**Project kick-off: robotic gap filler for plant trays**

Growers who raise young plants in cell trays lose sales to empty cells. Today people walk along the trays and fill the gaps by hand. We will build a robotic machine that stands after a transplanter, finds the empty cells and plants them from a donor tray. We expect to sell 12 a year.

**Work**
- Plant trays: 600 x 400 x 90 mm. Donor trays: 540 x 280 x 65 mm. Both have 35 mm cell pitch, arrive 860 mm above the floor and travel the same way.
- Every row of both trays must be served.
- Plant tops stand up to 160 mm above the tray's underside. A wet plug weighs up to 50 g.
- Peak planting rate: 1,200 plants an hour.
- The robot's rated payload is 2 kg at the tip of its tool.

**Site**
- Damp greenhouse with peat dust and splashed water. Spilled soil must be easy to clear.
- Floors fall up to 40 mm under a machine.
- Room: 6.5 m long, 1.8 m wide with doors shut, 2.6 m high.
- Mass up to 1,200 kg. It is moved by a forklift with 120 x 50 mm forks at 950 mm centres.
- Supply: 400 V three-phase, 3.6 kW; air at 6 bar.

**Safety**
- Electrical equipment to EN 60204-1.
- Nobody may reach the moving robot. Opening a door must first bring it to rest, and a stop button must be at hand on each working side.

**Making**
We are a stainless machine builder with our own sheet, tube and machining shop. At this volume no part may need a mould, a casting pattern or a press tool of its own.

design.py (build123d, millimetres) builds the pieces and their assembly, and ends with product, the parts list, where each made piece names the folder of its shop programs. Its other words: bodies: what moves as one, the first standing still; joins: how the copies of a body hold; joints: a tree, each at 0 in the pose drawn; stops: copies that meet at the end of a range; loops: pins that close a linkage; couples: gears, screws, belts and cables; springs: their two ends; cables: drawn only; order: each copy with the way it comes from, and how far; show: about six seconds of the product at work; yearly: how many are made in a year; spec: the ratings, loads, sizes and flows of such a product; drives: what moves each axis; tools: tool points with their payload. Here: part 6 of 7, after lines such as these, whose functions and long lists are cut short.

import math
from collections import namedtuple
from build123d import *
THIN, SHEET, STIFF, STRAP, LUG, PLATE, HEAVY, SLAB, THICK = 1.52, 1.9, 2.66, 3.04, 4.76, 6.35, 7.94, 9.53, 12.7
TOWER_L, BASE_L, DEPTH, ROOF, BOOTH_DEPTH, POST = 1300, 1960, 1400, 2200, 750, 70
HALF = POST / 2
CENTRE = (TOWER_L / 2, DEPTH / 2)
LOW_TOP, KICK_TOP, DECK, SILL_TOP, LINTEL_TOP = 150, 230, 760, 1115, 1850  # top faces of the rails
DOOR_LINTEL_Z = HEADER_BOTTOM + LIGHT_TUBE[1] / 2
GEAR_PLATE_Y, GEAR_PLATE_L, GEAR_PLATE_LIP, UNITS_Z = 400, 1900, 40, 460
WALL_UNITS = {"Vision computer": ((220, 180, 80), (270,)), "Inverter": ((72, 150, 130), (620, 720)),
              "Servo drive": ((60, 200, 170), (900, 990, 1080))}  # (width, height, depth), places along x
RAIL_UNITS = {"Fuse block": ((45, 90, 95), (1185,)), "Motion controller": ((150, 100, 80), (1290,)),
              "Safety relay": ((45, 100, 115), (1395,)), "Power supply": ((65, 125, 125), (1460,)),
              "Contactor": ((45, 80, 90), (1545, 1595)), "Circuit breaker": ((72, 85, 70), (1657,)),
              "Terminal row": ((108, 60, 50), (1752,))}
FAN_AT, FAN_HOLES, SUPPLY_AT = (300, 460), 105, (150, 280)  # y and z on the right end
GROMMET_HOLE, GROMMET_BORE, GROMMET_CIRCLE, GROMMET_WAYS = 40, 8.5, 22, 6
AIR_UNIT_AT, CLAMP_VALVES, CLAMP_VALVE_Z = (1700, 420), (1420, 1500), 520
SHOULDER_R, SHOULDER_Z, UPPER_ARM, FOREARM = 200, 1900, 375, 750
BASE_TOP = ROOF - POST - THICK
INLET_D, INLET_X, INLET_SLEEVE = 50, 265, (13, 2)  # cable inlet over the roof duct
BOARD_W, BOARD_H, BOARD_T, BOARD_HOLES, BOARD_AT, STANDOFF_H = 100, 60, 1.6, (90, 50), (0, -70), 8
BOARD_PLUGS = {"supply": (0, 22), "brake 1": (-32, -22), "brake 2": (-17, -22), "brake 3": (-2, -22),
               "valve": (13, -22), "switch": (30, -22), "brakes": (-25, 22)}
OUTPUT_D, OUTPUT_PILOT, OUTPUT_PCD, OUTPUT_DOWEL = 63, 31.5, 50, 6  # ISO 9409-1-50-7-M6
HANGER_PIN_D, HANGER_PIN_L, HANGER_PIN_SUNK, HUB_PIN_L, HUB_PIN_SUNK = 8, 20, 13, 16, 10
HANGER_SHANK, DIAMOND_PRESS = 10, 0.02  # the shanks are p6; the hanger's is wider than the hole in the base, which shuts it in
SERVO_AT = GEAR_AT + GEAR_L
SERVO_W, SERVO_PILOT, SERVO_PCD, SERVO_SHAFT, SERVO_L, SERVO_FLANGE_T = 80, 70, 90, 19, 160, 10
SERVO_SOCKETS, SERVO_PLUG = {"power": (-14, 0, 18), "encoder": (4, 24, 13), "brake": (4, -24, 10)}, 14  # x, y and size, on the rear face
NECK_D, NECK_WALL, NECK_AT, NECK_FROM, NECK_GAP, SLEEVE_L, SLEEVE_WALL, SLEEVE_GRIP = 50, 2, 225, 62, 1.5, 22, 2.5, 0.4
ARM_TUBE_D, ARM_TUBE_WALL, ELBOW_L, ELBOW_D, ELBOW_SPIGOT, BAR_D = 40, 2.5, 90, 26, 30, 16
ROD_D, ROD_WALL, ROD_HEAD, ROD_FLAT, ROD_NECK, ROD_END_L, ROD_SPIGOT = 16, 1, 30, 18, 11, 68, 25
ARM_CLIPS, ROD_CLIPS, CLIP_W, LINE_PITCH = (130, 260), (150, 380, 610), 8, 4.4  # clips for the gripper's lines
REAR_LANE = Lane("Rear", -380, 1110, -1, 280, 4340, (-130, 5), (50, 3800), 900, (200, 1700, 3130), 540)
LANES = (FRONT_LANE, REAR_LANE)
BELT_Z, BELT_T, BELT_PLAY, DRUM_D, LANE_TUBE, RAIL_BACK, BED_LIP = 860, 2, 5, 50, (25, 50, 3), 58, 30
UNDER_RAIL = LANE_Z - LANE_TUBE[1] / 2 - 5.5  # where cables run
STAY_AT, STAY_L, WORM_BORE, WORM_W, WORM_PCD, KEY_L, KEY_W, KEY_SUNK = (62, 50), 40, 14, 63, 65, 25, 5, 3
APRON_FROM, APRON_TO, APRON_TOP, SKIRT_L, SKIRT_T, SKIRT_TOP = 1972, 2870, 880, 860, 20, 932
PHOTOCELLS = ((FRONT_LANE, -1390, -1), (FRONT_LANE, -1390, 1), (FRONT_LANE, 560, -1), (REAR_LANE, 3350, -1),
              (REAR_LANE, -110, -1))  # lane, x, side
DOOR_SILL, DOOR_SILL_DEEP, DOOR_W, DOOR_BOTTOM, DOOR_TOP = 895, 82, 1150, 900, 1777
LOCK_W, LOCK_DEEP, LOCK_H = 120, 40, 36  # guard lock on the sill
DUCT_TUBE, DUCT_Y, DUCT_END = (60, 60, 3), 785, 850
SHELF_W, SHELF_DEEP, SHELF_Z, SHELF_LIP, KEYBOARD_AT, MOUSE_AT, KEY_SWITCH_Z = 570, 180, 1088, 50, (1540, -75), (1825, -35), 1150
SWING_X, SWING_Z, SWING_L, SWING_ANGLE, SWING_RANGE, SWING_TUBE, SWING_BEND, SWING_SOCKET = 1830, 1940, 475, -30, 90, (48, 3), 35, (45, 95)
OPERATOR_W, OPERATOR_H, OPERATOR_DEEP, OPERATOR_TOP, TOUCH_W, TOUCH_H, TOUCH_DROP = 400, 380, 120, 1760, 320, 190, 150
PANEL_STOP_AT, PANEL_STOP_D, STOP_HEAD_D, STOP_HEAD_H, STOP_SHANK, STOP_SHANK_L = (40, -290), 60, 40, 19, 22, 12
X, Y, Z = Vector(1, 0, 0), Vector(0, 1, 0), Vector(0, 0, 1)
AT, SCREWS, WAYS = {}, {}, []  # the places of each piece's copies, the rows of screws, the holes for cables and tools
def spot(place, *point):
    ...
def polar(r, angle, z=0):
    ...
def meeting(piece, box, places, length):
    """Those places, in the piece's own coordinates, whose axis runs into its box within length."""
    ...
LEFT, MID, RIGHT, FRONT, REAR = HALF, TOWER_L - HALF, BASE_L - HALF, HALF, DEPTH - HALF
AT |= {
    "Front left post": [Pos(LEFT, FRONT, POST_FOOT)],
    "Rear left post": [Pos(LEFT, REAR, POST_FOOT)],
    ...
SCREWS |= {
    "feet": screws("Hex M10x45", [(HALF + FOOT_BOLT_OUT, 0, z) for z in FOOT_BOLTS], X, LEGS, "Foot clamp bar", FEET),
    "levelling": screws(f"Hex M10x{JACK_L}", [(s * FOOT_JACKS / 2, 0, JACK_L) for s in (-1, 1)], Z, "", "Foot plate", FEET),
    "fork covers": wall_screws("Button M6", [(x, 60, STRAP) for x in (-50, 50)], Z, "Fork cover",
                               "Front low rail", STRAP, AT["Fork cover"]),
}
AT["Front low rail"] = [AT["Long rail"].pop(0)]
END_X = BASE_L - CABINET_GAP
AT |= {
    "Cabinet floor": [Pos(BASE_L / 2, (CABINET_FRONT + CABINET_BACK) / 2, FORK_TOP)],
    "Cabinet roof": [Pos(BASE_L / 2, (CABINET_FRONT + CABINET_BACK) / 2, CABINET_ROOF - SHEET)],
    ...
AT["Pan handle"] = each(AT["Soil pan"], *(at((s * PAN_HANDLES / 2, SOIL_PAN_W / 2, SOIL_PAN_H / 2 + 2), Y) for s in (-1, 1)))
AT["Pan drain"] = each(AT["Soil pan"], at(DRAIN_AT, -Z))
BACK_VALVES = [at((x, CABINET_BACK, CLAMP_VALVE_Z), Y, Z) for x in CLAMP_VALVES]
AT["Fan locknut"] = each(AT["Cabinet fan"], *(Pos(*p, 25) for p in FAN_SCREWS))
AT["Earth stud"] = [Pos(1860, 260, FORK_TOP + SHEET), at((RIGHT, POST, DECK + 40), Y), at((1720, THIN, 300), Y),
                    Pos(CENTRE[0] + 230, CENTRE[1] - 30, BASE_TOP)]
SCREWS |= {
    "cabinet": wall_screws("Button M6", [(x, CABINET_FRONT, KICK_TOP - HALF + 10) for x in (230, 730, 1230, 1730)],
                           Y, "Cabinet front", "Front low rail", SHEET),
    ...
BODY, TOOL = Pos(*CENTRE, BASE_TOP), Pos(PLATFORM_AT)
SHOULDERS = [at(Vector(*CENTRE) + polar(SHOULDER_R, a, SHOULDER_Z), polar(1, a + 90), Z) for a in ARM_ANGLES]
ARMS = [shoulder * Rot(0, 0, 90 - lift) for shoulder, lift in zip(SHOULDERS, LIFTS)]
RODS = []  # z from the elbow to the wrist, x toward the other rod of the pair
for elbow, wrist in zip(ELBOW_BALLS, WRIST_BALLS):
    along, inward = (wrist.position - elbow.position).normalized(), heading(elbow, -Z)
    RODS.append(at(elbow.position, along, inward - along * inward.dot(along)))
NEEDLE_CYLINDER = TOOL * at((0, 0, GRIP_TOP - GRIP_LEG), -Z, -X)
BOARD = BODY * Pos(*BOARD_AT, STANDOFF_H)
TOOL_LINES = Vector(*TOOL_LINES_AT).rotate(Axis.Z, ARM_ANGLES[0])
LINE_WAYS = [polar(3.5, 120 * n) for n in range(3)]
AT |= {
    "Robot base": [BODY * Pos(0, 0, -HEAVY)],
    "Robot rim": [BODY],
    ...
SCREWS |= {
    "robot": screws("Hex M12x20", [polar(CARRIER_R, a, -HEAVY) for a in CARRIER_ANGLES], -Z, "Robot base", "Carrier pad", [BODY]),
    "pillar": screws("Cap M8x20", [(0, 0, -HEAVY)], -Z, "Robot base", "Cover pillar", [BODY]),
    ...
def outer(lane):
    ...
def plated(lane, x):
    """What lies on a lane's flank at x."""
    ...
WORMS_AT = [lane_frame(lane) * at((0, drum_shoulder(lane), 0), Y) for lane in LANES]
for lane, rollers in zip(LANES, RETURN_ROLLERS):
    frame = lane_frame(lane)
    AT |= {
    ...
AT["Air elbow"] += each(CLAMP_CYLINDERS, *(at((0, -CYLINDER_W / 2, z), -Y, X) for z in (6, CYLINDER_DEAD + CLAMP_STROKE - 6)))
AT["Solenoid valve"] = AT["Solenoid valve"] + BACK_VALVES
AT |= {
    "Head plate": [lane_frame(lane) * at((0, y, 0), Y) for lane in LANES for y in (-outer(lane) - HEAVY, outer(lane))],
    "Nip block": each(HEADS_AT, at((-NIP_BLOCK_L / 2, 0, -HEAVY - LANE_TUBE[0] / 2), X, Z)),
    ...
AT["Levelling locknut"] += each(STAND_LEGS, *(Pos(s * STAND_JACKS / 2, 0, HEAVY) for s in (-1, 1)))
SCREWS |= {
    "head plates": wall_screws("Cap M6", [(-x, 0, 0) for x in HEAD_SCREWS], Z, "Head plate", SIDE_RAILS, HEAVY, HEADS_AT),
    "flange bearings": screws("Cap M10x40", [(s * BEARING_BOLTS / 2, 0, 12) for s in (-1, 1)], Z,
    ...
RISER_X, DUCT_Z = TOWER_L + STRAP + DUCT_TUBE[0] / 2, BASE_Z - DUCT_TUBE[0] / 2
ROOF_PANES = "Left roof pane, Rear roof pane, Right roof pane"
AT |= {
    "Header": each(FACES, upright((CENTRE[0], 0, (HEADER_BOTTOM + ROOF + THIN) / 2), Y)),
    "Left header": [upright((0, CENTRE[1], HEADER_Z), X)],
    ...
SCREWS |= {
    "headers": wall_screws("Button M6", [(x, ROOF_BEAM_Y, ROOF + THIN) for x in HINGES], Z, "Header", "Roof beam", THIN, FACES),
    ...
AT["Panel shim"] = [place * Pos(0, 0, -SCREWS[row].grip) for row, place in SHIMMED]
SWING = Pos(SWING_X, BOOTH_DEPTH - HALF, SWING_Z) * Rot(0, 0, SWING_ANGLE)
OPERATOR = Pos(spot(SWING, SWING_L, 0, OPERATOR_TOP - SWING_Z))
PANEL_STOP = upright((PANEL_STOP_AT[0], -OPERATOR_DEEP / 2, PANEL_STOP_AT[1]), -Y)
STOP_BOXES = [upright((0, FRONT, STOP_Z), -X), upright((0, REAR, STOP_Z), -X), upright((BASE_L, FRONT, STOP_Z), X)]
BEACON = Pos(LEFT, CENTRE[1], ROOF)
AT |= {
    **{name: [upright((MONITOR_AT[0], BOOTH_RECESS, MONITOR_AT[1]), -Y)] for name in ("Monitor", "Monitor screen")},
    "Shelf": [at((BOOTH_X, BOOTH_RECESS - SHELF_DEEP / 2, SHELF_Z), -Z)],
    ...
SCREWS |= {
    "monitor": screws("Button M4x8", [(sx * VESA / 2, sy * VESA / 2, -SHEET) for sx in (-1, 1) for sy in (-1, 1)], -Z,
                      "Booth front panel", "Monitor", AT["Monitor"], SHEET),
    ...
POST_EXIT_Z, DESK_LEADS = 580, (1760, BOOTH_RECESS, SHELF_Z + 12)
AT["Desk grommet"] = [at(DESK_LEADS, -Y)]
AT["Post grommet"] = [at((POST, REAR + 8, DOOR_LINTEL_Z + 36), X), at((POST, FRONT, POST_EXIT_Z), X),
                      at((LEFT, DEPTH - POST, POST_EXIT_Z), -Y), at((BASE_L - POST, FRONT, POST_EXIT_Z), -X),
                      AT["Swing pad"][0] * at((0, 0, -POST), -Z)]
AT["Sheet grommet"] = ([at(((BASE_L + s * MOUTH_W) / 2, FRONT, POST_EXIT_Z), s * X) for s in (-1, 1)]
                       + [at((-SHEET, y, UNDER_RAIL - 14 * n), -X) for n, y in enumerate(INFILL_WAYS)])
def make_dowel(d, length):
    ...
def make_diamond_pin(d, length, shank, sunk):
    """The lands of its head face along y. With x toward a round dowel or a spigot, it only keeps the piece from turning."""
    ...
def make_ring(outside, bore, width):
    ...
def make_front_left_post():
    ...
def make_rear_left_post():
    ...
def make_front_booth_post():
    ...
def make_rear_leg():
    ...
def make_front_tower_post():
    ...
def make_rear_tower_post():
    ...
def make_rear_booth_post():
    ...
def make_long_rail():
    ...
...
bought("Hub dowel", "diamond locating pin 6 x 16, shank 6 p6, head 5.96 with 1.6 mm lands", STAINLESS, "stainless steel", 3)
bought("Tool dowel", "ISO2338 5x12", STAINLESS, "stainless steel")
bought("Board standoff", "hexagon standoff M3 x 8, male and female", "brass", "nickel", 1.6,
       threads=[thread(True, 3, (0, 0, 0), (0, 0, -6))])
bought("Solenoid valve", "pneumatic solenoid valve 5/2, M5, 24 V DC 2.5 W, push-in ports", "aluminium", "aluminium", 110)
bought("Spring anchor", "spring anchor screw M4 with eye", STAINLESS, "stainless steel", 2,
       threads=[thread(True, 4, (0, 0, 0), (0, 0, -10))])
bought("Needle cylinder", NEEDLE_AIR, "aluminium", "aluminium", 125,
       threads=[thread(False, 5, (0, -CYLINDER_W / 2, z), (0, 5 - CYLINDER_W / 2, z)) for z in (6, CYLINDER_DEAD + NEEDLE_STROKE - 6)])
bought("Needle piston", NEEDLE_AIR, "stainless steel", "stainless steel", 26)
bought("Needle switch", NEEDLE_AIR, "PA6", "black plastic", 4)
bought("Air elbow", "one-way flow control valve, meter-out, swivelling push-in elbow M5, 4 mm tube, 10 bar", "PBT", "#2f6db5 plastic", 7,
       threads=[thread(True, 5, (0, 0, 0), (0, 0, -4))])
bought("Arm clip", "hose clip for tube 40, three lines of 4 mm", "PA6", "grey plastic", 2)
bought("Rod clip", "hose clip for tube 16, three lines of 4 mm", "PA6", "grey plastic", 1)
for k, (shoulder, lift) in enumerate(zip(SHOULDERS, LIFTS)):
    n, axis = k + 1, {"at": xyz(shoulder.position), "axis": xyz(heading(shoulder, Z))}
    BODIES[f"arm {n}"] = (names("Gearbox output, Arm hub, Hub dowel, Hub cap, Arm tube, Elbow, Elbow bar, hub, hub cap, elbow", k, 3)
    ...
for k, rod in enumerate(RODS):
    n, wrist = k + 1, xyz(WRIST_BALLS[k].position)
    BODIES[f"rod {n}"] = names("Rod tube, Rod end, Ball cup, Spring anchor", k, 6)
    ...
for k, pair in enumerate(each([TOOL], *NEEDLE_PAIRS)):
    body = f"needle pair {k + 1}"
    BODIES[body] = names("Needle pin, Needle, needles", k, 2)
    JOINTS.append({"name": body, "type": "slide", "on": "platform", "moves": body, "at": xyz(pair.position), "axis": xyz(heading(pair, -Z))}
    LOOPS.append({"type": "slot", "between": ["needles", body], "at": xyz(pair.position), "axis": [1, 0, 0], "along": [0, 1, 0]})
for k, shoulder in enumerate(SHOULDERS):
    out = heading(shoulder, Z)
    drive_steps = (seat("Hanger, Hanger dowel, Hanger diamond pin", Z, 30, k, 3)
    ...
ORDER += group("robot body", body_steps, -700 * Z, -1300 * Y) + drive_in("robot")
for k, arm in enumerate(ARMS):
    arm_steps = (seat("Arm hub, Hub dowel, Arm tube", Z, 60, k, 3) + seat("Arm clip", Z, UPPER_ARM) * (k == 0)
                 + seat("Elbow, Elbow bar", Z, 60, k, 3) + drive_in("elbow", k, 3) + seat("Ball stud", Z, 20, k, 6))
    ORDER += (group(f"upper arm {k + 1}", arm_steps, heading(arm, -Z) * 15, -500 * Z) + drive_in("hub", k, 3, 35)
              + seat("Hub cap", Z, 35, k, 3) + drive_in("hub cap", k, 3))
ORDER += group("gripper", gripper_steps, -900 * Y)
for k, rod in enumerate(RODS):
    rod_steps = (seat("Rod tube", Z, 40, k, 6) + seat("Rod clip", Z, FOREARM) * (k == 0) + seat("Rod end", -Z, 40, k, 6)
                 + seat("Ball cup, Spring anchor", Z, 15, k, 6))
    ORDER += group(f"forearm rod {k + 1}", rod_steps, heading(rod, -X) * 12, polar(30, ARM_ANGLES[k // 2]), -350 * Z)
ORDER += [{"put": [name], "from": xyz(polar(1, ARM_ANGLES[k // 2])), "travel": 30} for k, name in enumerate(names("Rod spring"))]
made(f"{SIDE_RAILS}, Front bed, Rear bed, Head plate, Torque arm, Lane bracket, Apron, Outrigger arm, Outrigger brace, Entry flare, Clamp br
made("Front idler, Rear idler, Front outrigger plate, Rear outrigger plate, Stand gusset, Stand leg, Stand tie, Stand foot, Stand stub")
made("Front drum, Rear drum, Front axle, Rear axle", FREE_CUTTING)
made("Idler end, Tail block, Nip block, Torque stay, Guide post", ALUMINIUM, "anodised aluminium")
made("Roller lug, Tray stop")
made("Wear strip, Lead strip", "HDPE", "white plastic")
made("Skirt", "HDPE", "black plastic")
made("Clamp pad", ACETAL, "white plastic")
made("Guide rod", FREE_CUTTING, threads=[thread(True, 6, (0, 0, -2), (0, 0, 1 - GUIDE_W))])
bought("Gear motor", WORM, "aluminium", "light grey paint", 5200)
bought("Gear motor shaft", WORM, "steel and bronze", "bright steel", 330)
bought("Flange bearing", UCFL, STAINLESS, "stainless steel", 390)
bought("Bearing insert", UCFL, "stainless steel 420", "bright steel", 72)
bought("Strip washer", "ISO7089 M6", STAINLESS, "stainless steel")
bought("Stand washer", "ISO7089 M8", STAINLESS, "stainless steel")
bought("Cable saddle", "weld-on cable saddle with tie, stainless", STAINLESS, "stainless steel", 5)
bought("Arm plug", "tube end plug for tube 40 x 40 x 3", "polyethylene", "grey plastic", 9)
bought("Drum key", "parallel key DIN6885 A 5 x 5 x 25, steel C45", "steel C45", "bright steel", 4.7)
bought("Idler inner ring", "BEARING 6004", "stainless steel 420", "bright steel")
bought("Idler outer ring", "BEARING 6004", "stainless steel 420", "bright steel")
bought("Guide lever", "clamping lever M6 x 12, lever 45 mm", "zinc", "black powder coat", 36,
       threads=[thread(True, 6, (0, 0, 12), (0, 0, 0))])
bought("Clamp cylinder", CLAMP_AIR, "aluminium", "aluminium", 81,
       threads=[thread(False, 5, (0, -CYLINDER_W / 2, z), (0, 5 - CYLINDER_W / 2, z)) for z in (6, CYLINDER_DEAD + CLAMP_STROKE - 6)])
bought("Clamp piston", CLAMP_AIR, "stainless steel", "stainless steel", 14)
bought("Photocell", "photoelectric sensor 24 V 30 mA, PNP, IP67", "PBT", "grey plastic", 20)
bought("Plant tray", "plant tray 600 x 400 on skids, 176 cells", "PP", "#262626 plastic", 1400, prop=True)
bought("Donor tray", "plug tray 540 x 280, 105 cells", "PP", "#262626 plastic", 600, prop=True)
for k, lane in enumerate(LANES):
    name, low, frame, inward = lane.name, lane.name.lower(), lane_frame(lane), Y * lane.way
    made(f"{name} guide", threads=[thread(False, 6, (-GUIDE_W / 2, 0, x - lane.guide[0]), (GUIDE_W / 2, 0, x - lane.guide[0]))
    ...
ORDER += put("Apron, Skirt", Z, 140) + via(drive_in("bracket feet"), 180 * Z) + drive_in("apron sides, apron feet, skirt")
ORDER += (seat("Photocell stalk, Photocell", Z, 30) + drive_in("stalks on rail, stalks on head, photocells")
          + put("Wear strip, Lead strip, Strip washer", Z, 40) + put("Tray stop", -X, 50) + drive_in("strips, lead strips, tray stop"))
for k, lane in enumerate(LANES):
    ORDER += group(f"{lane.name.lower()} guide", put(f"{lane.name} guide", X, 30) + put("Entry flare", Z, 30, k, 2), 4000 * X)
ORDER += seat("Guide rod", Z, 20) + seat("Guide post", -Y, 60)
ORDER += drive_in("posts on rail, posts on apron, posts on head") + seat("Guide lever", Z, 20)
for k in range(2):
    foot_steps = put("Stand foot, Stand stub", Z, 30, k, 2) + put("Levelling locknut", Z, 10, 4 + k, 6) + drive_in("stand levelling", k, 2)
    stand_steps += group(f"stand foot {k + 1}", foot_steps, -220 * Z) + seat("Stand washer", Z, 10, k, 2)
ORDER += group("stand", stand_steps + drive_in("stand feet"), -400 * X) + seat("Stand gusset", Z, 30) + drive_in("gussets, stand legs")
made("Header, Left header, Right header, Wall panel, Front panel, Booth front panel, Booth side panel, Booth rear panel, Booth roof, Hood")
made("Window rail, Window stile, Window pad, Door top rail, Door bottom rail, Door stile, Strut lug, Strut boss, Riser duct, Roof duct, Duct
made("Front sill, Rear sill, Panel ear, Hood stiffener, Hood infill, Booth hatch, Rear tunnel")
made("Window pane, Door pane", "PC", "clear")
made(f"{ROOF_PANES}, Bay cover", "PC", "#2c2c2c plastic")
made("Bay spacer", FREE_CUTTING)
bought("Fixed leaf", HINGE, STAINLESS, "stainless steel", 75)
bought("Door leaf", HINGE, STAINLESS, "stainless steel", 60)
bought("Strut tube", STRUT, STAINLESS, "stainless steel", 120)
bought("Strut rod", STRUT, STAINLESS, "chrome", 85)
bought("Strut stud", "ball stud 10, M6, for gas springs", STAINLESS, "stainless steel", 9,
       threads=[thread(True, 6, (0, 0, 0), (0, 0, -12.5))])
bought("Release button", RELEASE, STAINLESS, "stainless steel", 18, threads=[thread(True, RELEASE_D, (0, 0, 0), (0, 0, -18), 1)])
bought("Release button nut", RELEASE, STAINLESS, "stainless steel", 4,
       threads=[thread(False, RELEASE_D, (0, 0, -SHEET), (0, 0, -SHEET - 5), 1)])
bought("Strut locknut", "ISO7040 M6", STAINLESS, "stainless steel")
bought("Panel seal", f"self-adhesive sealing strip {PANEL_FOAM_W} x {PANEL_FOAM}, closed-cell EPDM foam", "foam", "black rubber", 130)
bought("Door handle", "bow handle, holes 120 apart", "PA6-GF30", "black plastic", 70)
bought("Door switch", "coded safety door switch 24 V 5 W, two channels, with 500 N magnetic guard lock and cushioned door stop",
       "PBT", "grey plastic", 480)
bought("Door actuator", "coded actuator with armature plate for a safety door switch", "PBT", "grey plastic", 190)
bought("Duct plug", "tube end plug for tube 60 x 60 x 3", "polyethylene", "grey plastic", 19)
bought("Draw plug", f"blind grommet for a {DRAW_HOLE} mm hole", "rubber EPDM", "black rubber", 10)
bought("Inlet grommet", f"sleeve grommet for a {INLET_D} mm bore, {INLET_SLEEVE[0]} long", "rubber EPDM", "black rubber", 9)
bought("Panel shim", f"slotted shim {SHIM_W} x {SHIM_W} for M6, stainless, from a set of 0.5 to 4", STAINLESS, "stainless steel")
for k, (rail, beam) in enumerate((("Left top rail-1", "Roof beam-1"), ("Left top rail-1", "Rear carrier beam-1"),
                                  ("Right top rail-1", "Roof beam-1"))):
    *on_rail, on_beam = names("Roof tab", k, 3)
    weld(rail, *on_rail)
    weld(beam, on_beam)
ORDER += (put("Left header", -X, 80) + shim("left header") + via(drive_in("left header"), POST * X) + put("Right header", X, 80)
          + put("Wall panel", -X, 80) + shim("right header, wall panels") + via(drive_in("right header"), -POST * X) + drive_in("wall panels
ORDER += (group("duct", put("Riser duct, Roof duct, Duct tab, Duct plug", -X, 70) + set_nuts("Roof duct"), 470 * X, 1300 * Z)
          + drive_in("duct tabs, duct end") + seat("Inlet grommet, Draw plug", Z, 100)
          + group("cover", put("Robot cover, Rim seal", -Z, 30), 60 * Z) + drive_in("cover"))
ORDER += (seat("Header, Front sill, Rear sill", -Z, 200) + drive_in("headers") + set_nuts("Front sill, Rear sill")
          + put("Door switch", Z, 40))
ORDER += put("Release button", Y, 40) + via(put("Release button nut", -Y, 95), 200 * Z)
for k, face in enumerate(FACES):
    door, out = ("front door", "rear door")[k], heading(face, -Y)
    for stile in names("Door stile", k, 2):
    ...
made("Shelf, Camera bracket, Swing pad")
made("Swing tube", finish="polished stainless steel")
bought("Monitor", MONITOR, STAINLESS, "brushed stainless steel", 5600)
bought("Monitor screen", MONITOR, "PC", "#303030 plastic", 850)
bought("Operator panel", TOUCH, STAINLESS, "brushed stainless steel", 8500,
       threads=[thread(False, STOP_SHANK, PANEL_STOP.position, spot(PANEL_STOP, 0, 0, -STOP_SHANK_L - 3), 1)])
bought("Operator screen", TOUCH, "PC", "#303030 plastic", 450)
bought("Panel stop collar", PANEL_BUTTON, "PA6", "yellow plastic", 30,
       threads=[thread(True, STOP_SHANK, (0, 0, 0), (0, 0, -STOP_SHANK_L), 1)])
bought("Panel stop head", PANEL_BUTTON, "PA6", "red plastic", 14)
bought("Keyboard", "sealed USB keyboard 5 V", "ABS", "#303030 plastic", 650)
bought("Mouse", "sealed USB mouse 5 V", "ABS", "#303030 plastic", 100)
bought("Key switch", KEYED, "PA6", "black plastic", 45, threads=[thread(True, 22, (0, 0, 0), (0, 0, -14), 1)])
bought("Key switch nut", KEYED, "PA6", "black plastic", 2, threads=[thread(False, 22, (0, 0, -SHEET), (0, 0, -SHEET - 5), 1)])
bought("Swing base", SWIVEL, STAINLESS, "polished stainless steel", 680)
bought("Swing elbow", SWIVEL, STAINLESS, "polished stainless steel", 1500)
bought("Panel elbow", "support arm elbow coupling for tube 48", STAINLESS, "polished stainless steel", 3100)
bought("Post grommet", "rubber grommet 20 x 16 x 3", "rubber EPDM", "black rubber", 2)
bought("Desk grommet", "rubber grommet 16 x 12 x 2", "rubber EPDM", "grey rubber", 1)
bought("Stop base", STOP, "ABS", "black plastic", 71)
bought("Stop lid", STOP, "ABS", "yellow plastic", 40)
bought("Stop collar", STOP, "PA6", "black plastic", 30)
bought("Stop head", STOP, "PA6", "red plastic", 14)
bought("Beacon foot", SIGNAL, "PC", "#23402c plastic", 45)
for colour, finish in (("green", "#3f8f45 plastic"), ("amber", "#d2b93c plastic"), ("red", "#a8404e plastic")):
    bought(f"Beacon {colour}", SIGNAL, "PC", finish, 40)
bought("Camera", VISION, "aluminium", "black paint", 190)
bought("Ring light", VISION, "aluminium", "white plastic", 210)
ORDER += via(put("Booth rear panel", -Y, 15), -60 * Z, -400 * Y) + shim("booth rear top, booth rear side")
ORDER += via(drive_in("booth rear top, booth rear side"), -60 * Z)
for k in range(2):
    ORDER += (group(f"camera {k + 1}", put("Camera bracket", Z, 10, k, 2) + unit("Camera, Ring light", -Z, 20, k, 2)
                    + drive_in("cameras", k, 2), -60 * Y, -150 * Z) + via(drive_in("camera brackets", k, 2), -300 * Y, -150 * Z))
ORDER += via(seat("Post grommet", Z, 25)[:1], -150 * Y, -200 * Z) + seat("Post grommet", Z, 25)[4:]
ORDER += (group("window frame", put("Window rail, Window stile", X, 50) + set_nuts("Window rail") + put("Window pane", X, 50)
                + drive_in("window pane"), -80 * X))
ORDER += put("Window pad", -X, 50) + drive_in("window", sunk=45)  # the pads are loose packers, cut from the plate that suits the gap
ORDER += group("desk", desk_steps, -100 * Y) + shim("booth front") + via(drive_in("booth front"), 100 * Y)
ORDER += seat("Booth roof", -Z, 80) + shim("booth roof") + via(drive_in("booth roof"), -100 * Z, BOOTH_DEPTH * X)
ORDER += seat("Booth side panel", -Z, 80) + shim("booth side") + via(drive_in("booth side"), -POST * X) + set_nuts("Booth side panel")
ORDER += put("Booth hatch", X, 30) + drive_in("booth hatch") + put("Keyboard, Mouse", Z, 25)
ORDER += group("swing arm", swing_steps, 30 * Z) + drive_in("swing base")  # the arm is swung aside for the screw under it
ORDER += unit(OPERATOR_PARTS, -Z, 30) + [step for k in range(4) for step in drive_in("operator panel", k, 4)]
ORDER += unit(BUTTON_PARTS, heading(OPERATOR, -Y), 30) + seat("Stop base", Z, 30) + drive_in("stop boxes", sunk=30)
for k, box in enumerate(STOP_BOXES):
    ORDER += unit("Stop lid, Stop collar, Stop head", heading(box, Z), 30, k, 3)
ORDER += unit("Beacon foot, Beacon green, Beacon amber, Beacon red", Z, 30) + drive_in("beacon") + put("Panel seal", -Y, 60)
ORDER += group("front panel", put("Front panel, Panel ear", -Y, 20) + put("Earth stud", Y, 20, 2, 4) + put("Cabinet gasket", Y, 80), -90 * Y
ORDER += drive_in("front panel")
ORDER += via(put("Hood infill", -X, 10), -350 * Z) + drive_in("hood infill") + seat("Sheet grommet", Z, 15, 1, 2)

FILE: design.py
ORDER += group("hood", put("Hood, Hood stiffener", -Z, 40), -30 * X, 400 * Z) + drive_in("hood")
ORDER += put("Rear tunnel", Y, 700) + drive_in("tunnel sill, tunnel posts")
ORDER += put(ROOF_PANES, Z, 30) + drive_in("roof panes") + put("Bay spacer, Bay cover", Z, 30) + drive_in("bay cover")
ORDER += put("Plant tray, Donor tray", X, 5000)

# Wiring and air lines
POWER, SIGNAL_LEAD, DATA, MAINS, EARTH, AIR = ("orange rubber", "grey rubber", "#6b4a9b rubber", "black rubber",
                                               "green and yellow plastic", "#3f7fd0 plastic")
SHOULDER_LEVEL, REAR_ROOM = BASE_TOP + 45, GEAR_PLATE_Y + 70


def port(name, dx, out, top=False, k=0):
    """A socket on the upper or lower face of a unit in the cabinet, so far out from the gear plate."""
    (_, high, _), places = (WALL_UNITS | RAIL_UNITS)[name]
    return Vector(places[k] + dx, GEAR_PLATE_Y - out, UNITS_Z + (high if top else -high) / 2)


def run(start, *legs):
    """Corners of a square run from start; each leg, such as "x", 100, goes on to that coordinate."""
    corners = [Vector(start)]
    for axis, value in zip(legs[::2], legs[1::2]):
        corners.append(Vector(*(value if name == axis else old for name, old in zip("xyz", corners[-1]))))
    return corners


def jumper(d, finish, a, b, level):
    cable(d, finish, *run(a, "z", level), *run(b, "z", level)[::-1])


def from_front(socket, level, gap):
    """From a socket through the cabinet's front room to under a gap in its roof."""
    return [*run(socket, "z", level), Vector(gap.X, gap.Y, level)]


def from_rear(socket, level, gap):
    """From a socket through the gear plate's slot to under a gap in the cabinet's roof."""
    return [*run(socket, "z", level, "y", REAR_ROOM), Vector(gap.X, gap.Y, level)]


def from_back(socket, level, gap):
    """From a socket through the gear plate's slot to before a gap in the cabinet's back."""
    return [*run(socket, "z", level, "y", REAR_ROOM), gap - 60 * Y]


def in_grommet(k, n):
    return spot(AT["Grommet"][k], *polar(GROMMET_CIRCLE / 2, 360 * n / GROMMET_WAYS))


# Inside the cabinet: 400 V from the gland to the drives, 24 V, the stop circuit and the field bus
SWITCH_BACK = spot(AT["Main switch"][0], 0, 0, -SHEET - 48)
cable(12, MAINS, *run(spot(AT["Supply gland"][0], 0, 0, 30), "x", SWITCH_BACK.X - 70, "z", SWITCH_BACK.Z - 14, "x", SWITCH_BACK.X))
cable(10, MAINS, *run(port("Circuit breaker", 0, 35, True), "z", SWITCH_BACK.Z + 14, "x", SWITCH_BACK.X - 70, "y", SWITCH_BACK.Y,
                      "x", SWITCH_BACK.X))
MAIN_LUG, FRAME_LUG, PANEL_LUG, ROBOT_LUG = (spot(stud, 0, 0, 6) for stud in AT["Earth stud"])
cable(4, EARTH, *run(spot(AT["Supply gland"][0], 4, 0, -10), "x", MAIN_LUG.X + 50, "y", MAIN_LUG.Y, "z", MAIN_LUG.Z, "x", MAIN_LUG.X + 6))
gap = in_grommet(1, 5)
cable(4, EARTH, *run(MAIN_LUG - 6 * Y, "y", gap.Y, "x", gap.X, "z", FRAME_LUG.Z, "y", FRAME_LUG.Y, "x", FRAME_LUG.X - 6))
cable(4, EARTH, *run(MAIN_LUG - 6 * X, "x", PANEL_LUG.X - 60, "z", PANEL_LUG.Z, "y", PANEL_LUG.Y, "x", PANEL_LUG.X - 6))
cable(4, EARTH, *run(port("Terminal row", 45, 30), "z", MAIN_LUG.Z, "x", MAIN_LUG.X, "y", MAIN_LUG.Y + 6))
jumper(8, MAINS, port("Circuit breaker", 12, 40), port("Contactor", 0, 40, k=1), 375)
jumper(8, MAINS, port("Contactor", 8, 55, True, 1), port("Contactor", -8, 55, True), 540)
jumper(8, MAINS, port("Contactor", 0, 55), port("Terminal row", -45, 30), 355)
jumper(8, MAINS, port("Circuit breaker", -12, 20), port("Power supply", 15, 20), 365)
jumper(6, MAINS, port("Power supply", -15, 30), port("Fuse block", 0, 30), 340)
for n, (name, k) in enumerate([("Servo drive", k) for k in (2, 1, 0)] + [("Inverter", k) for k in (1, 0)]):
    jumper(8, MAINS, port("Terminal row", 12 * n - 45, 14, True), port(name, 18, 50, True, k), 592 + 9 * n)
for n, (name, dx) in enumerate((("Safety relay", 15), ("Motion controller", 68), ("Vision computer", 100))):
    jumper(5, MAINS, port("Fuse block", (0, 12, -12)[n], 12), port(name, dx, 12 + 28 * (n == 2)), (319, 326, 312)[n])
cable(4, MAINS, *run(port("Fuse block", 0, 30, True), "z", 545, "y", FAN_AT[0], "x", END_X - 15, "z", FAN_AT[1] + 60))
for k in range(2):
    jumper(4, SIGNAL_LEAD, port("Safety relay", 16 - 8 * k, 25, True), port("Contactor", 0, 25, True, k), 545 + 8 * k)
jumper(4, SIGNAL_LEAD, port("Safety relay", -16, 25, True), port("Motion controller", 60, 25, True), 535)
jumper(5, DATA, port("Motion controller", -45, 58, True), port("Vision computer", 80, 70, True), 582)
BUS = ([port("Motion controller", -65, 50, True)]
       + [port(name, 0, 110, True, k) for name in ("Servo drive", "Inverter") for k in reversed(range(len(AT[name])))])
for a, b in zip(BUS, BUS[1:]):
    jumper(5, DATA, a - 6 * X, b + 6 * X, 590)
TORQUE_OFF = [port("Safety relay", -8, 42, True)] + [socket + 25 * Y for socket in BUS[1:]]
for a, b in zip(TORQUE_OFF, TORQUE_OFF[1:]):
    jumper(4, SIGNAL_LEAD, a - 6 * X, b + 6 * X, 600)
LOGIC = [port("Fuse block", -6, 50, True)] + [socket - 30 * Y for socket in BUS[1:4]]
for a, b in zip(LOGIC, LOGIC[1:]):
    jumper(4, MAINS, a - 6 * X, b + 6 * X, 610)

# Up the duct to the robot: power and encoder of each motor, then the brakes' line, earth, the junction board's cable and the air
TOOL_VALVE = AT["Solenoid valve"][0]
AIR_OUTLET = spot(AT["Air service unit"][0], 62, 0, 27)


def up_the_duct(i, j, level):
    """Row i and file j of the bundle, from the head of the riser into the robot's body."""
    return run((RISER_X + 12 * i, DUCT_Y + 12 * j, DUCT_Z + 12 * i), "x", CENTRE[0] + INLET_X + 12 * i, "z", level)


def plug(name):
    return spot(BOARD, *BOARD_PLUGS[name], BOARD_T + 9)


def down_the_neck(k, socket, level):
    """From the robot's body down a motor housing's neck, and along the motor to a plug on its rear face."""
    x, y, _ = SERVO_SOCKETS[socket]
    over, behind, neck = SERVO_W / 2 + 10, SERVO_AT + SERVO_L + SERVO_PLUG, NECK_AT + x / 2
    return [spot(SHOULDERS[k], *p) for p in ((level - SHOULDER_Z, y / 2, neck), (over, y / 2, neck), (over, y, behind),
                                             (x + SERVO_PLUG, y, behind))]


for k, round_pillar in enumerate(([(820, 900)], [(700, 860), (500, 820)], [(930, 620)])):
    for i, d, finish, out, socket, level in ((-1, 9, POWER, 130, "power", SHOULDER_LEVEL), (0, 6, DATA, 80, "encoder", SHOULDER_LEVEL + 18)):
        duct = up_the_duct(i, 1 - k, level)
        cable(d, finish, *from_rear(port("Servo drive", 24 * i + 12, out, k=k), 240 + 10 * k + 30 * i + 15, duct[0]), *duct,
              *((*p, level) for p in round_pillar), *down_the_neck(k, socket, level))
    cable(4, MAINS, *run(plug(f"brake {k + 1}"), "z", SHOULDER_LEVEL + 28), *down_the_neck(k, "brake", SHOULDER_LEVEL + 28))
cable(4, MAINS, *run(plug("valve"), "z", SHOULDER_LEVEL - 8), *run(spot(TOOL_VALVE, -50, 0, 22), "z", SHOULDER_LEVEL - 6)[::-1])
duct = up_the_duct(1, 1.2, SHOULDER_LEVEL + 30)
cable(4, MAINS, *from_rear(port("Safety relay", 16, 45), 268, duct[0]), *duct, *run(plug("brakes"), "z", SHOULDER_LEVEL + 30)[::-1])
duct = up_the_duct(1, -1.2, SHOULDER_LEVEL - 8)
cable(4, EARTH, *from_rear(port("Terminal row", 33, 30), 278, duct[0]), *duct,
      *run(ROBOT_LUG + 6 * X, "x", duct[-1].X, "z", duct[-1].Z)[::-1])
duct = up_the_duct(1, -0.5, SHOULDER_LEVEL + 10)
cable(7, SIGNAL_LEAD, *from_rear(port("Motion controller", 55, 45), 288, duct[0]), *duct,
      *run(plug("supply"), "z", SHOULDER_LEVEL + 10)[::-1])
duct, gap, inlet = up_the_duct(1, 0.5, SHOULDER_LEVEL - 15), in_grommet(5, 0), spot(TOOL_VALVE, 18, -24, 9)
cable(6, AIR, *run(AIR_OUTLET - 12 * Z, "x", gap.X, "z", gap.Z, "y", duct[0].Y, "x", duct[0].X), *duct,
      inlet + (80, -30, 0), inlet - 30 * Y, inlet)

# From the robot's body along the first arm and rod to the gripper: two air lines and the cylinder switch
for n, (d, finish) in enumerate(((4, AIR), (4, AIR), (3, SIGNAL_LEAD))):
    side, hole = (n - 1) * LINE_PITCH, spot(BODY, *(TOOL_LINES + LINE_WAYS[n]))
    if n < 2:
        source = spot(TOOL_VALVE, 38, 12 * n - 6, 9)
        start, end = [source, source + 25 * X], [spot(AT["Air elbow"][n], x, 0, 12) for x in (62 + 8 * n, 18.5)]
    else:
        start, end = (run(plug("switch"), "z", BASE_TOP + 36),
                      [spot(NEEDLE_CYLINDER, x, y, 48) for x, y in ((-78, -21), (-17.5, -21), (-17.5, -2.5))])
    on_arm, on_rod = -ARM_TUBE_D / 2 - 3, ROD_D / 2 + 3
    cable(d, finish, *start, hole + 36 * Z, hole - 110 * Z, "arm 1", spot(ARMS[0], -15 - side, side, -46), spot(ARMS[0], 65, side, -36),
          spot(ARMS[0], 110, side, on_arm), spot(ARMS[0], UPPER_ARM - 85, side, on_arm),
          spot(ARMS[0], UPPER_ARM - 5, -34, -20 + side), spot(ARMS[0], UPPER_ARM + 38, -5, -20 + side), "rod 1",
          spot(RODS[0], 26 + side, 36, 25), spot(RODS[0], side, on_rod, 115), spot(RODS[0], side, on_rod, FOREARM - 125),
          spot(RODS[0], side - 30, on_rod + 4, FOREARM - 70), "platform", spot(TOOL, 96 - side, -46, -5),
          spot(TOOL, 90 - side, -36, -38), *end)

# Stop buttons, beacon and the tower's camera, inside the posts; the two door switches and the release button
for d, start, legs, socket in (
        (5, spot(STOP_BOXES[0], 0, 0, 15), ("x", LEFT + 8, "z", POST_EXIT_Z + 3), port("Safety relay", -16, 85, True)),
        (5, spot(STOP_BOXES[2], 0, 0, 15), ("x", RIGHT, "z", POST_EXIT_Z), port("Safety relay", 16, 85, True)),
        (6, BEACON.position, ("z", ROOF - HALF, "y", FRONT - 2, "z", POST_EXIT_Z - 3), port("Motion controller", -20, 55, True))):
    cable(d, SIGNAL_LEAD, *run(start, *legs, "x", socket.X, "y", socket.Y, "z", socket.Z))
for d, finish, start, legs, socket, n in (
        (5, SIGNAL_LEAD, spot(STOP_BOXES[1], 0, 0, 15), ("x", LEFT + 4), port("Safety relay", -16, 60), 0),
        (6, DATA, spot(AT["Camera"][1], -22, 0, 20), ("x", CENTRE[0] - 70, "z", DOOR_LINTEL_Z + 36, "y", REAR + 8, "x", LEFT - 4),
         port("Vision computer", -90, 55), 1)):
    gap = in_grommet(4, 3 * n)
    cable(d, finish, *from_back(socket, 215, gap), gap + 60 * Y, *run(start, *legs, "z", POST_EXIT_Z, "y", REAR - 100)[::-1])
gap = in_grommet(0, 4)
cable(5, SIGNAL_LEAD, *from_front(port("Safety relay", 0, 60, True), 560, gap), (gap.X, gap.Y, DECK + 4),
      *run(spot(AT["Door switch"][0], 0, LOCK_DEEP, 12), "y", DOOR_SILL_DEEP + 32, "z", DECK + 4)[::-1])
for n, (d, start, gap) in enumerate(((5, spot(AT["Door switch"][1], 0, LOCK_DEEP, 12), in_grommet(5, 2)),
                                     (4, spot(AT["Release button"][0], 0, 0, -30), in_grommet(5, 5)))):
    cable(d, SIGNAL_LEAD, *from_back(port("Safety relay", 10 * n - 4, 60), 225 + 8 * n, gap),
          *run(start, "y", DEPTH - DOOR_SILL_DEEP - 32 + 16 * n, "z", DECK + 10, "x", TOWER_L + 30, "z", gap.Z, "x", gap.X)[::-1])

# Lanes, gear motors with their encoders, and the tray clamps' valves and air
for n, ((lane, x, side), cell, gap) in enumerate(zip(PHOTOCELLS, AT["Photocell"],
                                                     (in_grommet(*way) for way in ((0, 0), (2, 4), (0, 3), (2, 1), (3, 5))))):
    under = lane.y + side * lane.way * (outer(lane) - LANE_TUBE[0] / 2 - 4.5 * (n == 0))
    way_in = (from_rear if gap.Y > GEAR_PLATE_Y else from_front)(port("Motion controller", 10 * n - 65, 45), 232 + 6 * n, gap)
    past_plate = ("x", LEFT + POST) * bool(plated(lane, x))
    under_belt = ("z", DECK + 10) * (lane is REAR_LANE)
    cable(4, SIGNAL_LEAD, *way_in,
          *run(spot(cell, 0, -20, 12), "z", UNDER_RAIL, *past_plate, "y", under, "x", gap.X, *under_belt, "y", gap.Y)[::-1])
for k, (lane, motor) in enumerate(zip(LANES, WORMS_AT)):
    for n, (d, finish, start) in enumerate(((8, POWER, (-165, 30, WORM_W / 2 + 72)), (5, DATA, (-277, 30, WORM_W / 2)))):
        gap, start = in_grommet(2, (0, 5, 3, 2)[2 * k + n]), spot(motor, *start)
        under, leaves = lane.y + lane.way * (outer(lane) - LANE_TUBE[0] / 2 + 3 - 7 * n), (APRON_TO + 15, LEFT + 70)[k] - 5 * n
        cable(d, finish, *from_rear(port("Inverter", 30 * n - 15, 90, k=k), 212 + 9 * (2 * k + n), gap),
              *run((gap.X, gap.Y, UNDER_RAIL), "y", under, "x", leaves - 120 * lane.way),
              *run((leaves, under, UNDER_RAIL - 14 * n), "y", start.Y, *("x", -HALF) * k), start)
    for n in range(2):
        elbow, outlet = AT["Air elbow"][2 + 2 * k + n], spot(BACK_VALVES[k], 38, 12 * n - 6, 9)
        past_post = ("y", REAR - POST + 8) * (elbow.position.Y > REAR - HALF)
        cable(4, AIR, spot(elbow, 18.5, 0, 12),
              *run(spot(elbow, 50 + 6 * n, 0, 12), "z", DECK + 16 + 5 * n, *past_post, "x", outlet.X, "y", outlet.Y), outlet)
    gap, coil = in_grommet(5, 3 + k), spot(BACK_VALVES[k], -62, 0, 18)
    cable(4, SIGNAL_LEAD, *from_back(port("Motion controller", 10 * k - 20, 45), 260, gap), *run(coil, "z", gap.Z, "x", gap.X)[::-1])
    cable(6, AIR, *run(AIR_OUTLET + 12 * k * Z, "x", CLAMP_VALVES[k] - 52), *(spot(BACK_VALVES[k], 18, y, 9) for y in (-52, -24)))
gap = in_grommet(5, 1)
cable(4, SIGNAL_LEAD, *from_back(port("Safety relay", -16, 30), 260, gap),
      *run(spot(AT["Air service unit"][0], 36, 45, 38), "x", gap.X, "z", gap.Z)[::-1])

# Operator station: monitor, keyboard, mouse, key switch, operator panel and the booth's camera
for n, (d, finish, way_out, socket) in enumerate((
        (8, MAINS, [AT["Monitor"][0].position], port("Vision computer", -60, 55, True)),
        (3.5, MAINS, [Vector(DESK_LEADS) + (-8, -25, -4), Vector(DESK_LEADS) + (-3, -10, 0)], port("Vision computer", -30, 55, True)),
        (3.5, MAINS, run((MOUSE_AT[0] - 50, MOUSE_AT[1], DESK_LEADS[2]), "x", DESK_LEADS[0] + 2), port("Vision computer", 30, 55, True)),
        (4, SIGNAL_LEAD, [spot(AT["Key switch"][0], 0, 0, -40)], port("Safety relay", 10, 70, True)))):
    gap = in_grommet(1, (0, 1, 3, 4)[n])
    cable(d, finish, *run(socket, "z", 602 - 7 * n, "y", gap.Y, "x", gap.X, "z", DECK),
          *run(way_out[-1], "y", POST + 20 + 5 * n, "z", SHELF_Z - 60)[::-1], *way_out[-2::-1])
TO_PANEL_STOP = [spot(OPERATOR * PANEL_STOP, 0, 0, -deep) for deep in (OPERATOR_DEEP / 2, STOP_SHANK_L)]
for n, (d, finish, socket, side, drop, end) in enumerate((
        (8, MAINS, port("Vision computer", 60, 55), -2.5, 20, []),
        (4, SIGNAL_LEAD, port("Safety relay", 16, 75), 4.5, -PANEL_STOP_AT[1], TO_PANEL_STOP))):
    gap = in_grommet(3, n)
    cable(d, finish, *from_rear(socket, 210 + 30 * n, gap), gap + 20 * Z, (gap.X, gap.Y, DECK),
          spot(SWING, 0, side, SILL_TOP - SWING_Z), spot(SWING, 0, side, -100), "panel arm", spot(SWING, 0, side, 0),
          spot(SWING, SWING_L, side, 0), spot(SWING, SWING_L, side, OPERATOR_TOP - SWING_Z - drop), *end)
gap = in_grommet(3, 3)
cable(6, DATA, *from_rear(port("Vision computer", 30, 55), 220, gap), *run(spot(AT["Camera"][0], 22, 0, 20), "x", gap.X, "y", gap.Y)[::-1])


def placed(piece, part):
    """The piece's copies in their places. A bought unit lists the threads that screws go into."""
    if "bought" in PIECES[piece]:
        for row in (row for row in SCREWS.values() if piece in row.into):
            for place in meeting(piece, part.bounding_box(), row.places, row.length):
                PIECES[piece].setdefault("threads", []).append(thread(False, row.d, spot(place, 0, 0, -row.grip),
                        spot(place, 0, 0, -row.length - 1)))
    return [place * part for place in AT[piece]]


if __name__ == "__main__":
    assembly = Compound(children=[
        *placed("Front left post", make_front_left_post()),  # Front left post
        *placed("Rear left post", make_rear_left_post()),  # Rear left post
        *placed("Front booth post", make_front_booth_post()),  # Front booth post
        *placed("Rear leg", make_rear_leg()),  # Rear leg
        *placed("Front tower post", make_front_tower_post()),  # Front tower post
        *placed("Rear tower post", make_rear_tower_post()),  # Rear tower post
        *placed("Rear booth post", make_rear_booth_post()),  # Rear booth post
        *placed("Long rail", make_long_rail()),  # Long rail
        *placed("Left low rail", make_left_low_rail()),  # Left low rail
        *placed("Right low rail", make_right_low_rail()),  # Right low rail
        *placed("Deck rail", make_deck_rail()),  # Deck rail
        *placed("Right deck rail", make_right_deck_rail()),  # Right deck rail
        *placed("Left sill rail", make_left_sill_rail()),  # Left sill rail
        *placed("Right sill rail", make_right_sill_rail()),  # Right sill rail
        *placed("Left lintel", make_left_lintel()),  # Left lintel
        *placed("Right lintel", make_right_lintel()),  # Right lintel
        *placed("Left top rail", make_left_top_rail()),  # Left top rail
        *placed("Right top rail", make_right_top_rail()),  # Right top rail
        *placed("Door lintel", make_door_lintel()),  # Door lintel
        *placed("Roof beam", make_roof_beam()),  # Roof beam
        *placed("Rear carrier beam", make_rear_carrier_beam()),  # Rear carrier beam
        *placed("Right carrier beam", make_right_carrier_beam()),  # Right carrier beam
        *placed("Left carrier beam", make_left_carrier_beam()),  # Left carrier beam
        *placed("Roof brace", make_roof_brace()),  # Roof brace
        *placed("Roof stub", make_roof_stub()),  # Roof stub
        *placed("Carrier pad", make_carrier_pad()),  # Carrier pad
        *placed("Booth front rail", make_booth_front_rail()),  # Booth front rail
        *placed("Booth rear rail", make_booth_rear_rail()),  # Booth rear rail
        *placed("Booth side rail", make_booth_side_rail()),  # Booth side rail
        *placed("Fork pocket", make_fork_pocket()),  # Fork pocket
        *placed("Fork cover", make_fork_cover()),  # Fork cover
        *placed("Foot plate", make_foot_plate()),  # Foot plate
        *placed("Foot stub", make_foot_stub()),  # Foot stub
        *placed("Foot clamp bar", make_foot_clamp_bar()),  # Foot clamp bar
        *placed("Foot locknut", make_foot_locknut()),  # Foot locknut
        *placed("Levelling locknut", make_levelling_locknut()),  # Levelling locknut
        *placed("Post plug", make_post_plug()),  # Post plug
        *placed("Front low rail", make_front_low_rail()),  # Front low rail
        *placed("Cabinet floor", make_cabinet_floor()),  # Cabinet floor
        *placed("Cabinet roof", make_cabinet_roof()),  # Cabinet roof
        *placed("Cabinet left end", make_cabinet_left_end()),  # Cabinet left end
        *placed("Cabinet right end", make_cabinet_right_end()),  # Cabinet right end
        *placed("Gear plate", make_gear_plate()),  # Gear plate
        *placed("Top hat rail", make_top_hat_rail()),  # Top hat rail
        *placed("Vision computer", make_vision_computer()),  # Vision computer
        *placed("Inverter", make_inverter()),  # Inverter
        *placed("Servo drive", make_servo_drive()),  # Servo drive
        *placed("Fuse block", make_fuse_block()),  # Fuse block
        *placed("Motion controller", make_motion_controller()),  # Motion controller
        *placed("Safety relay", make_safety_relay()),  # Safety relay
        *placed("Power supply", make_power_supply()),  # Power supply
        *placed("Contactor", make_contactor()),  # Contactor
        *placed("Circuit breaker", make_circuit_breaker()),  # Circuit breaker
        *placed("Terminal row", make_terminal_row()),  # Terminal row
        *placed("Main switch", make_main_switch()),  # Main switch
        *placed("Main switch handle", make_main_switch_handle()),  # Main switch handle
        *placed("Cabinet fan", make_cabinet_fan()),  # Cabinet fan
        *placed("Supply gland", make_supply_gland()),  # Supply gland
        *placed("Gland nut", make_gland_nut()),  # Gland nut
        *placed("Grommet", make_grommet()),  # Grommet
        *placed("Air service unit", make_air_service_unit()),  # Air service unit
        *placed("Soil pan", make_soil_pan()),  # Soil pan
        *placed("Pan drain", make_pan_drain()),  # Pan drain
        *placed("Pan runner", make_pan_runner()),  # Pan runner
        *placed("Pan handle", make_pan_handle()),  # Pan handle
        *placed("Cabinet front", make_cabinet_front()),  # Cabinet front
        *placed("Collar rail", make_collar_rail()),  # Collar rail
        *placed("Collar stile", make_collar_stile()),  # Collar stile
        *placed("Cabinet gasket", make_cabinet_gasket()),  # Cabinet gasket
        *placed("Hatch gasket", make_hatch_gasket()),  # Hatch gasket
        *placed("Cabinet hatch", make_cabinet_hatch()),  # Cabinet hatch
        *placed("Air filter", make_air_filter()),  # Air filter
        *placed("Sealing washer", make_sealing_washer()),  # Sealing washer
        *placed("Fan locknut", make_fan_locknut()),  # Fan locknut
        *placed("Earth stud", make_earth_stud()),  # Earth stud
        *placed("Robot base", make_robot_base()),  # Robot base
        *placed("Robot rim", make_robot_rim()),  # Robot rim
        *placed("Robot cover", make_robot_cover()),  # Robot cover
        *placed("Cover pillar", make_cover_pillar()),  # Cover pillar
        *placed("Rim seal", make_rim_seal()),  # Rim seal
        *placed("Line grommet", make_line_grommet()),  # Line grommet
        *placed("Neck sleeve", make_neck_sleeve()),  # Neck sleeve
        *placed("Junction board", make_junction_board()),  # Junction board
        *placed("Board standoff", make_board_standoff()),  # Board standoff
        *placed("Solenoid valve", make_solenoid_valve()),  # Solenoid valve
        *placed("Hanger", make_hanger()),  # Hanger
        *placed("Hanger dowel", make_dowel(HANGER_PIN_D, HANGER_PIN_L)),  # Hanger dowel
        *placed("Hanger diamond pin", make_diamond_pin(HANGER_PIN_D, HANGER_PIN_L, HANGER_SHANK, HANGER_PIN_SUNK)),  # Hanger diamond pin
        *placed("Shoulder seal", make_shoulder_seal()),  # Shoulder seal
        *placed("Gearbox housing", make_gearbox_housing()),  # Gearbox housing
        *placed("Gearbox bearing", make_gearbox_bearing()),  # Gearbox bearing
        *placed("Gearbox input", make_gearbox_input()),  # Gearbox input
        *placed("Motor housing flange", make_motor_housing_flange()),  # Motor housing flange
        *placed("Gearbox output", make_gearbox_output()),  # Gearbox output
        *placed("Servo case", make_servo_case()),  # Servo case
        *placed("Servo stator", make_servo_stator()),  # Servo stator
        *placed("Servo rotor", make_servo_rotor()),  # Servo rotor
        *placed("Servo brake", make_servo_brake()),  # Servo brake
        *placed("Servo encoder", make_servo_encoder()),  # Servo encoder
        *placed("Servo bearing", make_ring(42, 20.04, 12)),  # Servo bearing
        *placed("Motor housing", make_motor_housing()),  # Motor housing
        *placed("Motor housing neck", make_motor_housing_neck()),  # Motor housing neck
        *placed("Motor housing cap", make_motor_housing_cap()),  # Motor housing cap
        *placed("Cap seal", make_cap_seal()),  # Cap seal
        *placed("Arm hub", make_arm_hub()),  # Arm hub
        *placed("Hub dowel", make_diamond_pin(OUTPUT_DOWEL, HUB_PIN_L, OUTPUT_DOWEL, HUB_PIN_SUNK)),  # Hub dowel
        *placed("Hub cap", make_hub_cap()),  # Hub cap
        *placed("Arm tube", make_arm_tube()),  # Arm tube
        *placed("Elbow", make_elbow()),  # Elbow
        *placed("Elbow bar", make_elbow_bar()),  # Elbow bar
        *placed("Ball stud", make_ball_stud()),  # Ball stud
        *placed("Rod tube", make_rod_tube()),  # Rod tube
        *placed("Rod end", make_rod_end()),  # Rod end
        *placed("Ball cup", make_ball_cup()),  # Ball cup
        *placed("Spring anchor", make_spring_anchor()),  # Spring anchor
        *placed("Rod spring", make_rod_spring()),  # Rod spring
        *placed("Arm clip", make_arm_clip()),  # Arm clip
        *placed("Rod clip", make_rod_clip()),  # Rod clip
        *placed("Platform", make_platform()),  # Platform
        *placed("Tool dowel", make_dowel(5, 12)),  # Tool dowel
        *placed("Tool neck", make_tool_neck()),  # Tool neck
        *placed("Gripper frame", make_gripper_frame()),  # Gripper frame
        *placed("Needle cylinder", make_needle_cylinder()),  # Needle cylinder
        *placed("Needle piston", make_needle_piston()),  # Needle piston
        *placed("Needle switch", make_needle_switch()),  # Needle switch
        *placed("Air elbow", make_air_elbow()),  # Air elbow
        *placed("Needle holder", make_needle_holder()),  # Needle holder
        *placed("Needle pin", make_needle_pin()),  # Needle pin
        *placed("Needle", make_needle()),  # Needle
        *placed("Needle guide", make_needle_guide()),  # Needle guide
        *placed("Stripper", make_stripper()),  # Stripper
        *placed("Front outer rail", make_front_outer_rail()),  # Front outer rail
        *placed("Front inner rail", make_front_inner_rail()),  # Front inner rail
        *placed("Front bed", make_front_bed()),  # Front bed
        *placed("Front drum", make_front_drum()),  # Front drum
        *placed("Front idler", make_front_idler()),  # Front idler
        *placed("Front axle", make_front_axle()),  # Front axle
        *placed("Front belt", make_front_belt()),  # Front belt

        *placed("Front outrigger plate", make_front_outrigger_plate()),  # Front outrigger plate
        *placed("Front guide", make_front_guide()),  # Front guide
        *placed("Rear outer rail", make_rear_outer_rail()),  # Rear outer rail
        *placed("Rear inner rail", make_rear_inner_rail()),  # Rear inner rail
        *placed("Rear bed", make_rear_bed()),  # Rear bed
        *placed("Rear drum", make_rear_drum()),  # Rear drum
        *placed("Rear idler", make_rear_idler()),  # Rear idler
        *placed("Rear axle", make_rear_axle()),  # Rear axle
        *placed("Rear belt", make_rear_belt()),  # Rear belt
        *placed("Rear outrigger plate", make_rear_outrigger_plate()),  # Rear outrigger plate
        *placed("Rear guide", make_rear_guide()),  # Rear guide
        *placed("Head plate", make_head_plate()),  # Head plate
        *placed("Nip block", make_nip_block()),  # Nip block
        *placed("Flange bearing", make_flange_bearing()),  # Flange bearing
        *placed("Bearing insert", make_bearing_insert()),  # Bearing insert
        *placed("Drum key", make_drum_key()),  # Drum key
        *placed("Gear motor", make_gear_motor()),  # Gear motor
        *placed("Gear motor shaft", make_gear_motor_shaft()),  # Gear motor shaft
        *placed("Torque arm", make_torque_arm()),  # Torque arm
        *placed("Torque stay", make_torque_stay()),  # Torque stay
        *placed("Tail block", make_tail_block()),  # Tail block
        *placed("Idler end", make_idler_end()),  # Idler end
        *placed("Idler inner ring", make_idler_inner_ring()),  # Idler inner ring
        *placed("Idler outer ring", make_idler_outer_ring()),  # Idler outer ring
        *placed("Wear strip", make_wear_strip()),  # Wear strip
        *placed("Lead strip", make_lead_strip()),  # Lead strip
        *placed("Front return roller", make_front_return_roller()),  # Front return roller
        *placed("Front roller axle", make_front_roller_axle()),  # Front roller axle
        *placed("Rear return roller", make_rear_return_roller()),  # Rear return roller
        *placed("Rear roller axle", make_rear_roller_axle()),  # Rear roller axle
        *placed("Roller lug", make_roller_lug()),  # Roller lug
        *placed("Tray stop", make_tray_stop()),  # Tray stop
        *placed("Strip washer", make_strip_washer()),  # Strip washer
        *placed("Cable saddle", make_cable_saddle()),  # Cable saddle
        *placed("Lane bracket", make_lane_bracket()),  # Lane bracket
        *placed("Apron", make_apron()),  # Apron
        *placed("Skirt", make_skirt()),  # Skirt
        *placed("Outrigger arm", make_outrigger_arm()),  # Outrigger arm
        *placed("Arm plug", make_arm_plug()),  # Arm plug
        *placed("Outrigger brace", make_outrigger_brace()),  # Outrigger brace
        *placed("Guide post", make_guide_post()),  # Guide post
        *placed("Guide lever", make_guide_lever()),  # Guide lever
        *placed("Guide rod", make_guide_rod()),  # Guide rod
        *placed("Entry flare", make_entry_flare()),  # Entry flare
        *placed("Clamp bracket", make_clamp_bracket()),  # Clamp bracket
        *placed("Clamp cylinder", make_clamp_cylinder()),  # Clamp cylinder
        *placed("Clamp piston", make_clamp_piston()),  # Clamp piston
        *placed("Clamp pad", make_clamp_pad()),  # Clamp pad
        *placed("Photocell stalk", make_photocell_stalk()),  # Photocell stalk
        *placed("Photocell", make_photocell()),  # Photocell
        *placed("Stand gusset", make_stand_gusset()),  # Stand gusset
        *placed("Stand leg", make_stand_leg()),  # Stand leg
        *placed("Stand tie", make_stand_tie()),  # Stand tie
        *placed("Stand foot", make_stand_foot()),  # Stand foot
        *placed("Stand washer", make_stand_washer()),  # Stand washer
        *placed("Stand stub", make_stand_stub()),  # Stand stub
        *placed("Plant tray", make_plant_tray()),  # Plant tray
        *placed("Donor tray", make_donor_tray()),  # Donor tray
        *placed("Header", make_header()),  # Header
        *placed("Left header", make_left_header()),  # Left header
        *placed("Right header", make_right_header()),  # Right header
        *placed("Wall panel", make_wall_panel()),  # Wall panel
        *placed("Front sill", make_front_sill()),  # Front sill
        *placed("Rear sill", make_rear_sill()),  # Rear sill
        *placed("Release button", make_release_button()),  # Release button
        *placed("Release button nut", make_release_button_nut()),  # Release button nut
        *placed("Front panel", make_front_panel()),  # Front panel
        *placed("Panel seal", make_panel_seal()),  # Panel seal
        *placed("Panel ear", make_panel_ear()),  # Panel ear
        *placed("Booth front panel", make_booth_front_panel()),  # Booth front panel
        *placed("Booth side panel", make_booth_side_panel()),  # Booth side panel
        *placed("Booth rear panel", make_booth_rear_panel()),  # Booth rear panel
        *placed("Booth roof", make_booth_roof()),  # Booth roof
        *placed("Hood", make_hood()),  # Hood
        *placed("Hood infill", make_hood_infill()),  # Hood infill
        *placed("Booth hatch", make_booth_hatch()),  # Booth hatch
        *placed("Panel shim", make_panel_shim()),  # Panel shim
        *placed("Rear tunnel", make_rear_tunnel()),  # Rear tunnel
        *placed("Hood stiffener", make_hood_stiffener()),  # Hood stiffener
        *placed("Window rail", make_window_rail()),  # Window rail
        *placed("Window stile", make_window_stile()),  # Window stile
        *placed("Window pad", make_window_pad()),  # Window pad
        *placed("Window pane", make_window_pane()),  # Window pane
        *placed("Door top rail", make_door_top_rail()),  # Door top rail
        *placed("Door bottom rail", make_door_bottom_rail()),  # Door bottom rail
        *placed("Door stile", make_door_stile()),  # Door stile
        *placed("Door pane", make_door_pane()),  # Door pane
        *placed("Door handle", make_door_handle()),  # Door handle
        *placed("Door actuator", make_door_actuator()),  # Door actuator
        *placed("Door switch", make_door_switch()),  # Door switch
        *placed("Fixed leaf", make_fixed_leaf()),  # Fixed leaf
        *placed("Door leaf", make_door_leaf()),  # Door leaf
        *placed("Strut lug", make_strut_lug()),  # Strut lug
        *placed("Strut boss", make_strut_boss()),  # Strut boss
        *placed("Strut stud", make_strut_stud()),  # Strut stud
        *placed("Strut locknut", make_strut_locknut()),  # Strut locknut
        *placed("Strut tube", make_strut_tube()),  # Strut tube
        *placed("Strut rod", make_strut_rod()),  # Strut rod
        *placed("Left roof pane", make_left_roof_pane()),  # Left roof pane
        *placed("Rear roof pane", make_rear_roof_pane()),  # Rear roof pane
        *placed("Right roof pane", make_right_roof_pane()),  # Right roof pane
        *placed("Roof tab", make_roof_tab()),  # Roof tab
        *placed("Bay cover", make_bay_cover()),  # Bay cover
        *placed("Bay spacer", make_bay_spacer()),  # Bay spacer
        *placed("Riser duct", make_riser_duct()),  # Riser duct
        *placed("Roof duct", make_roof_duct()),  # Roof duct
        *placed("Duct tab", make_duct_tab()),  # Duct tab
        *placed("Duct plug", make_duct_plug()),  # Duct plug
        *placed("Draw plug", make_draw_plug()),  # Draw plug
        *placed("Inlet grommet", make_inlet_grommet()),  # Inlet grommet
        *placed("Monitor", make_monitor()),  # Monitor
        *placed("Monitor screen", make_monitor_screen()),  # Monitor screen
        *placed("Shelf", make_shelf()),  # Shelf
        *placed("Keyboard", make_keyboard()),  # Keyboard
        *placed("Mouse", make_mouse()),  # Mouse
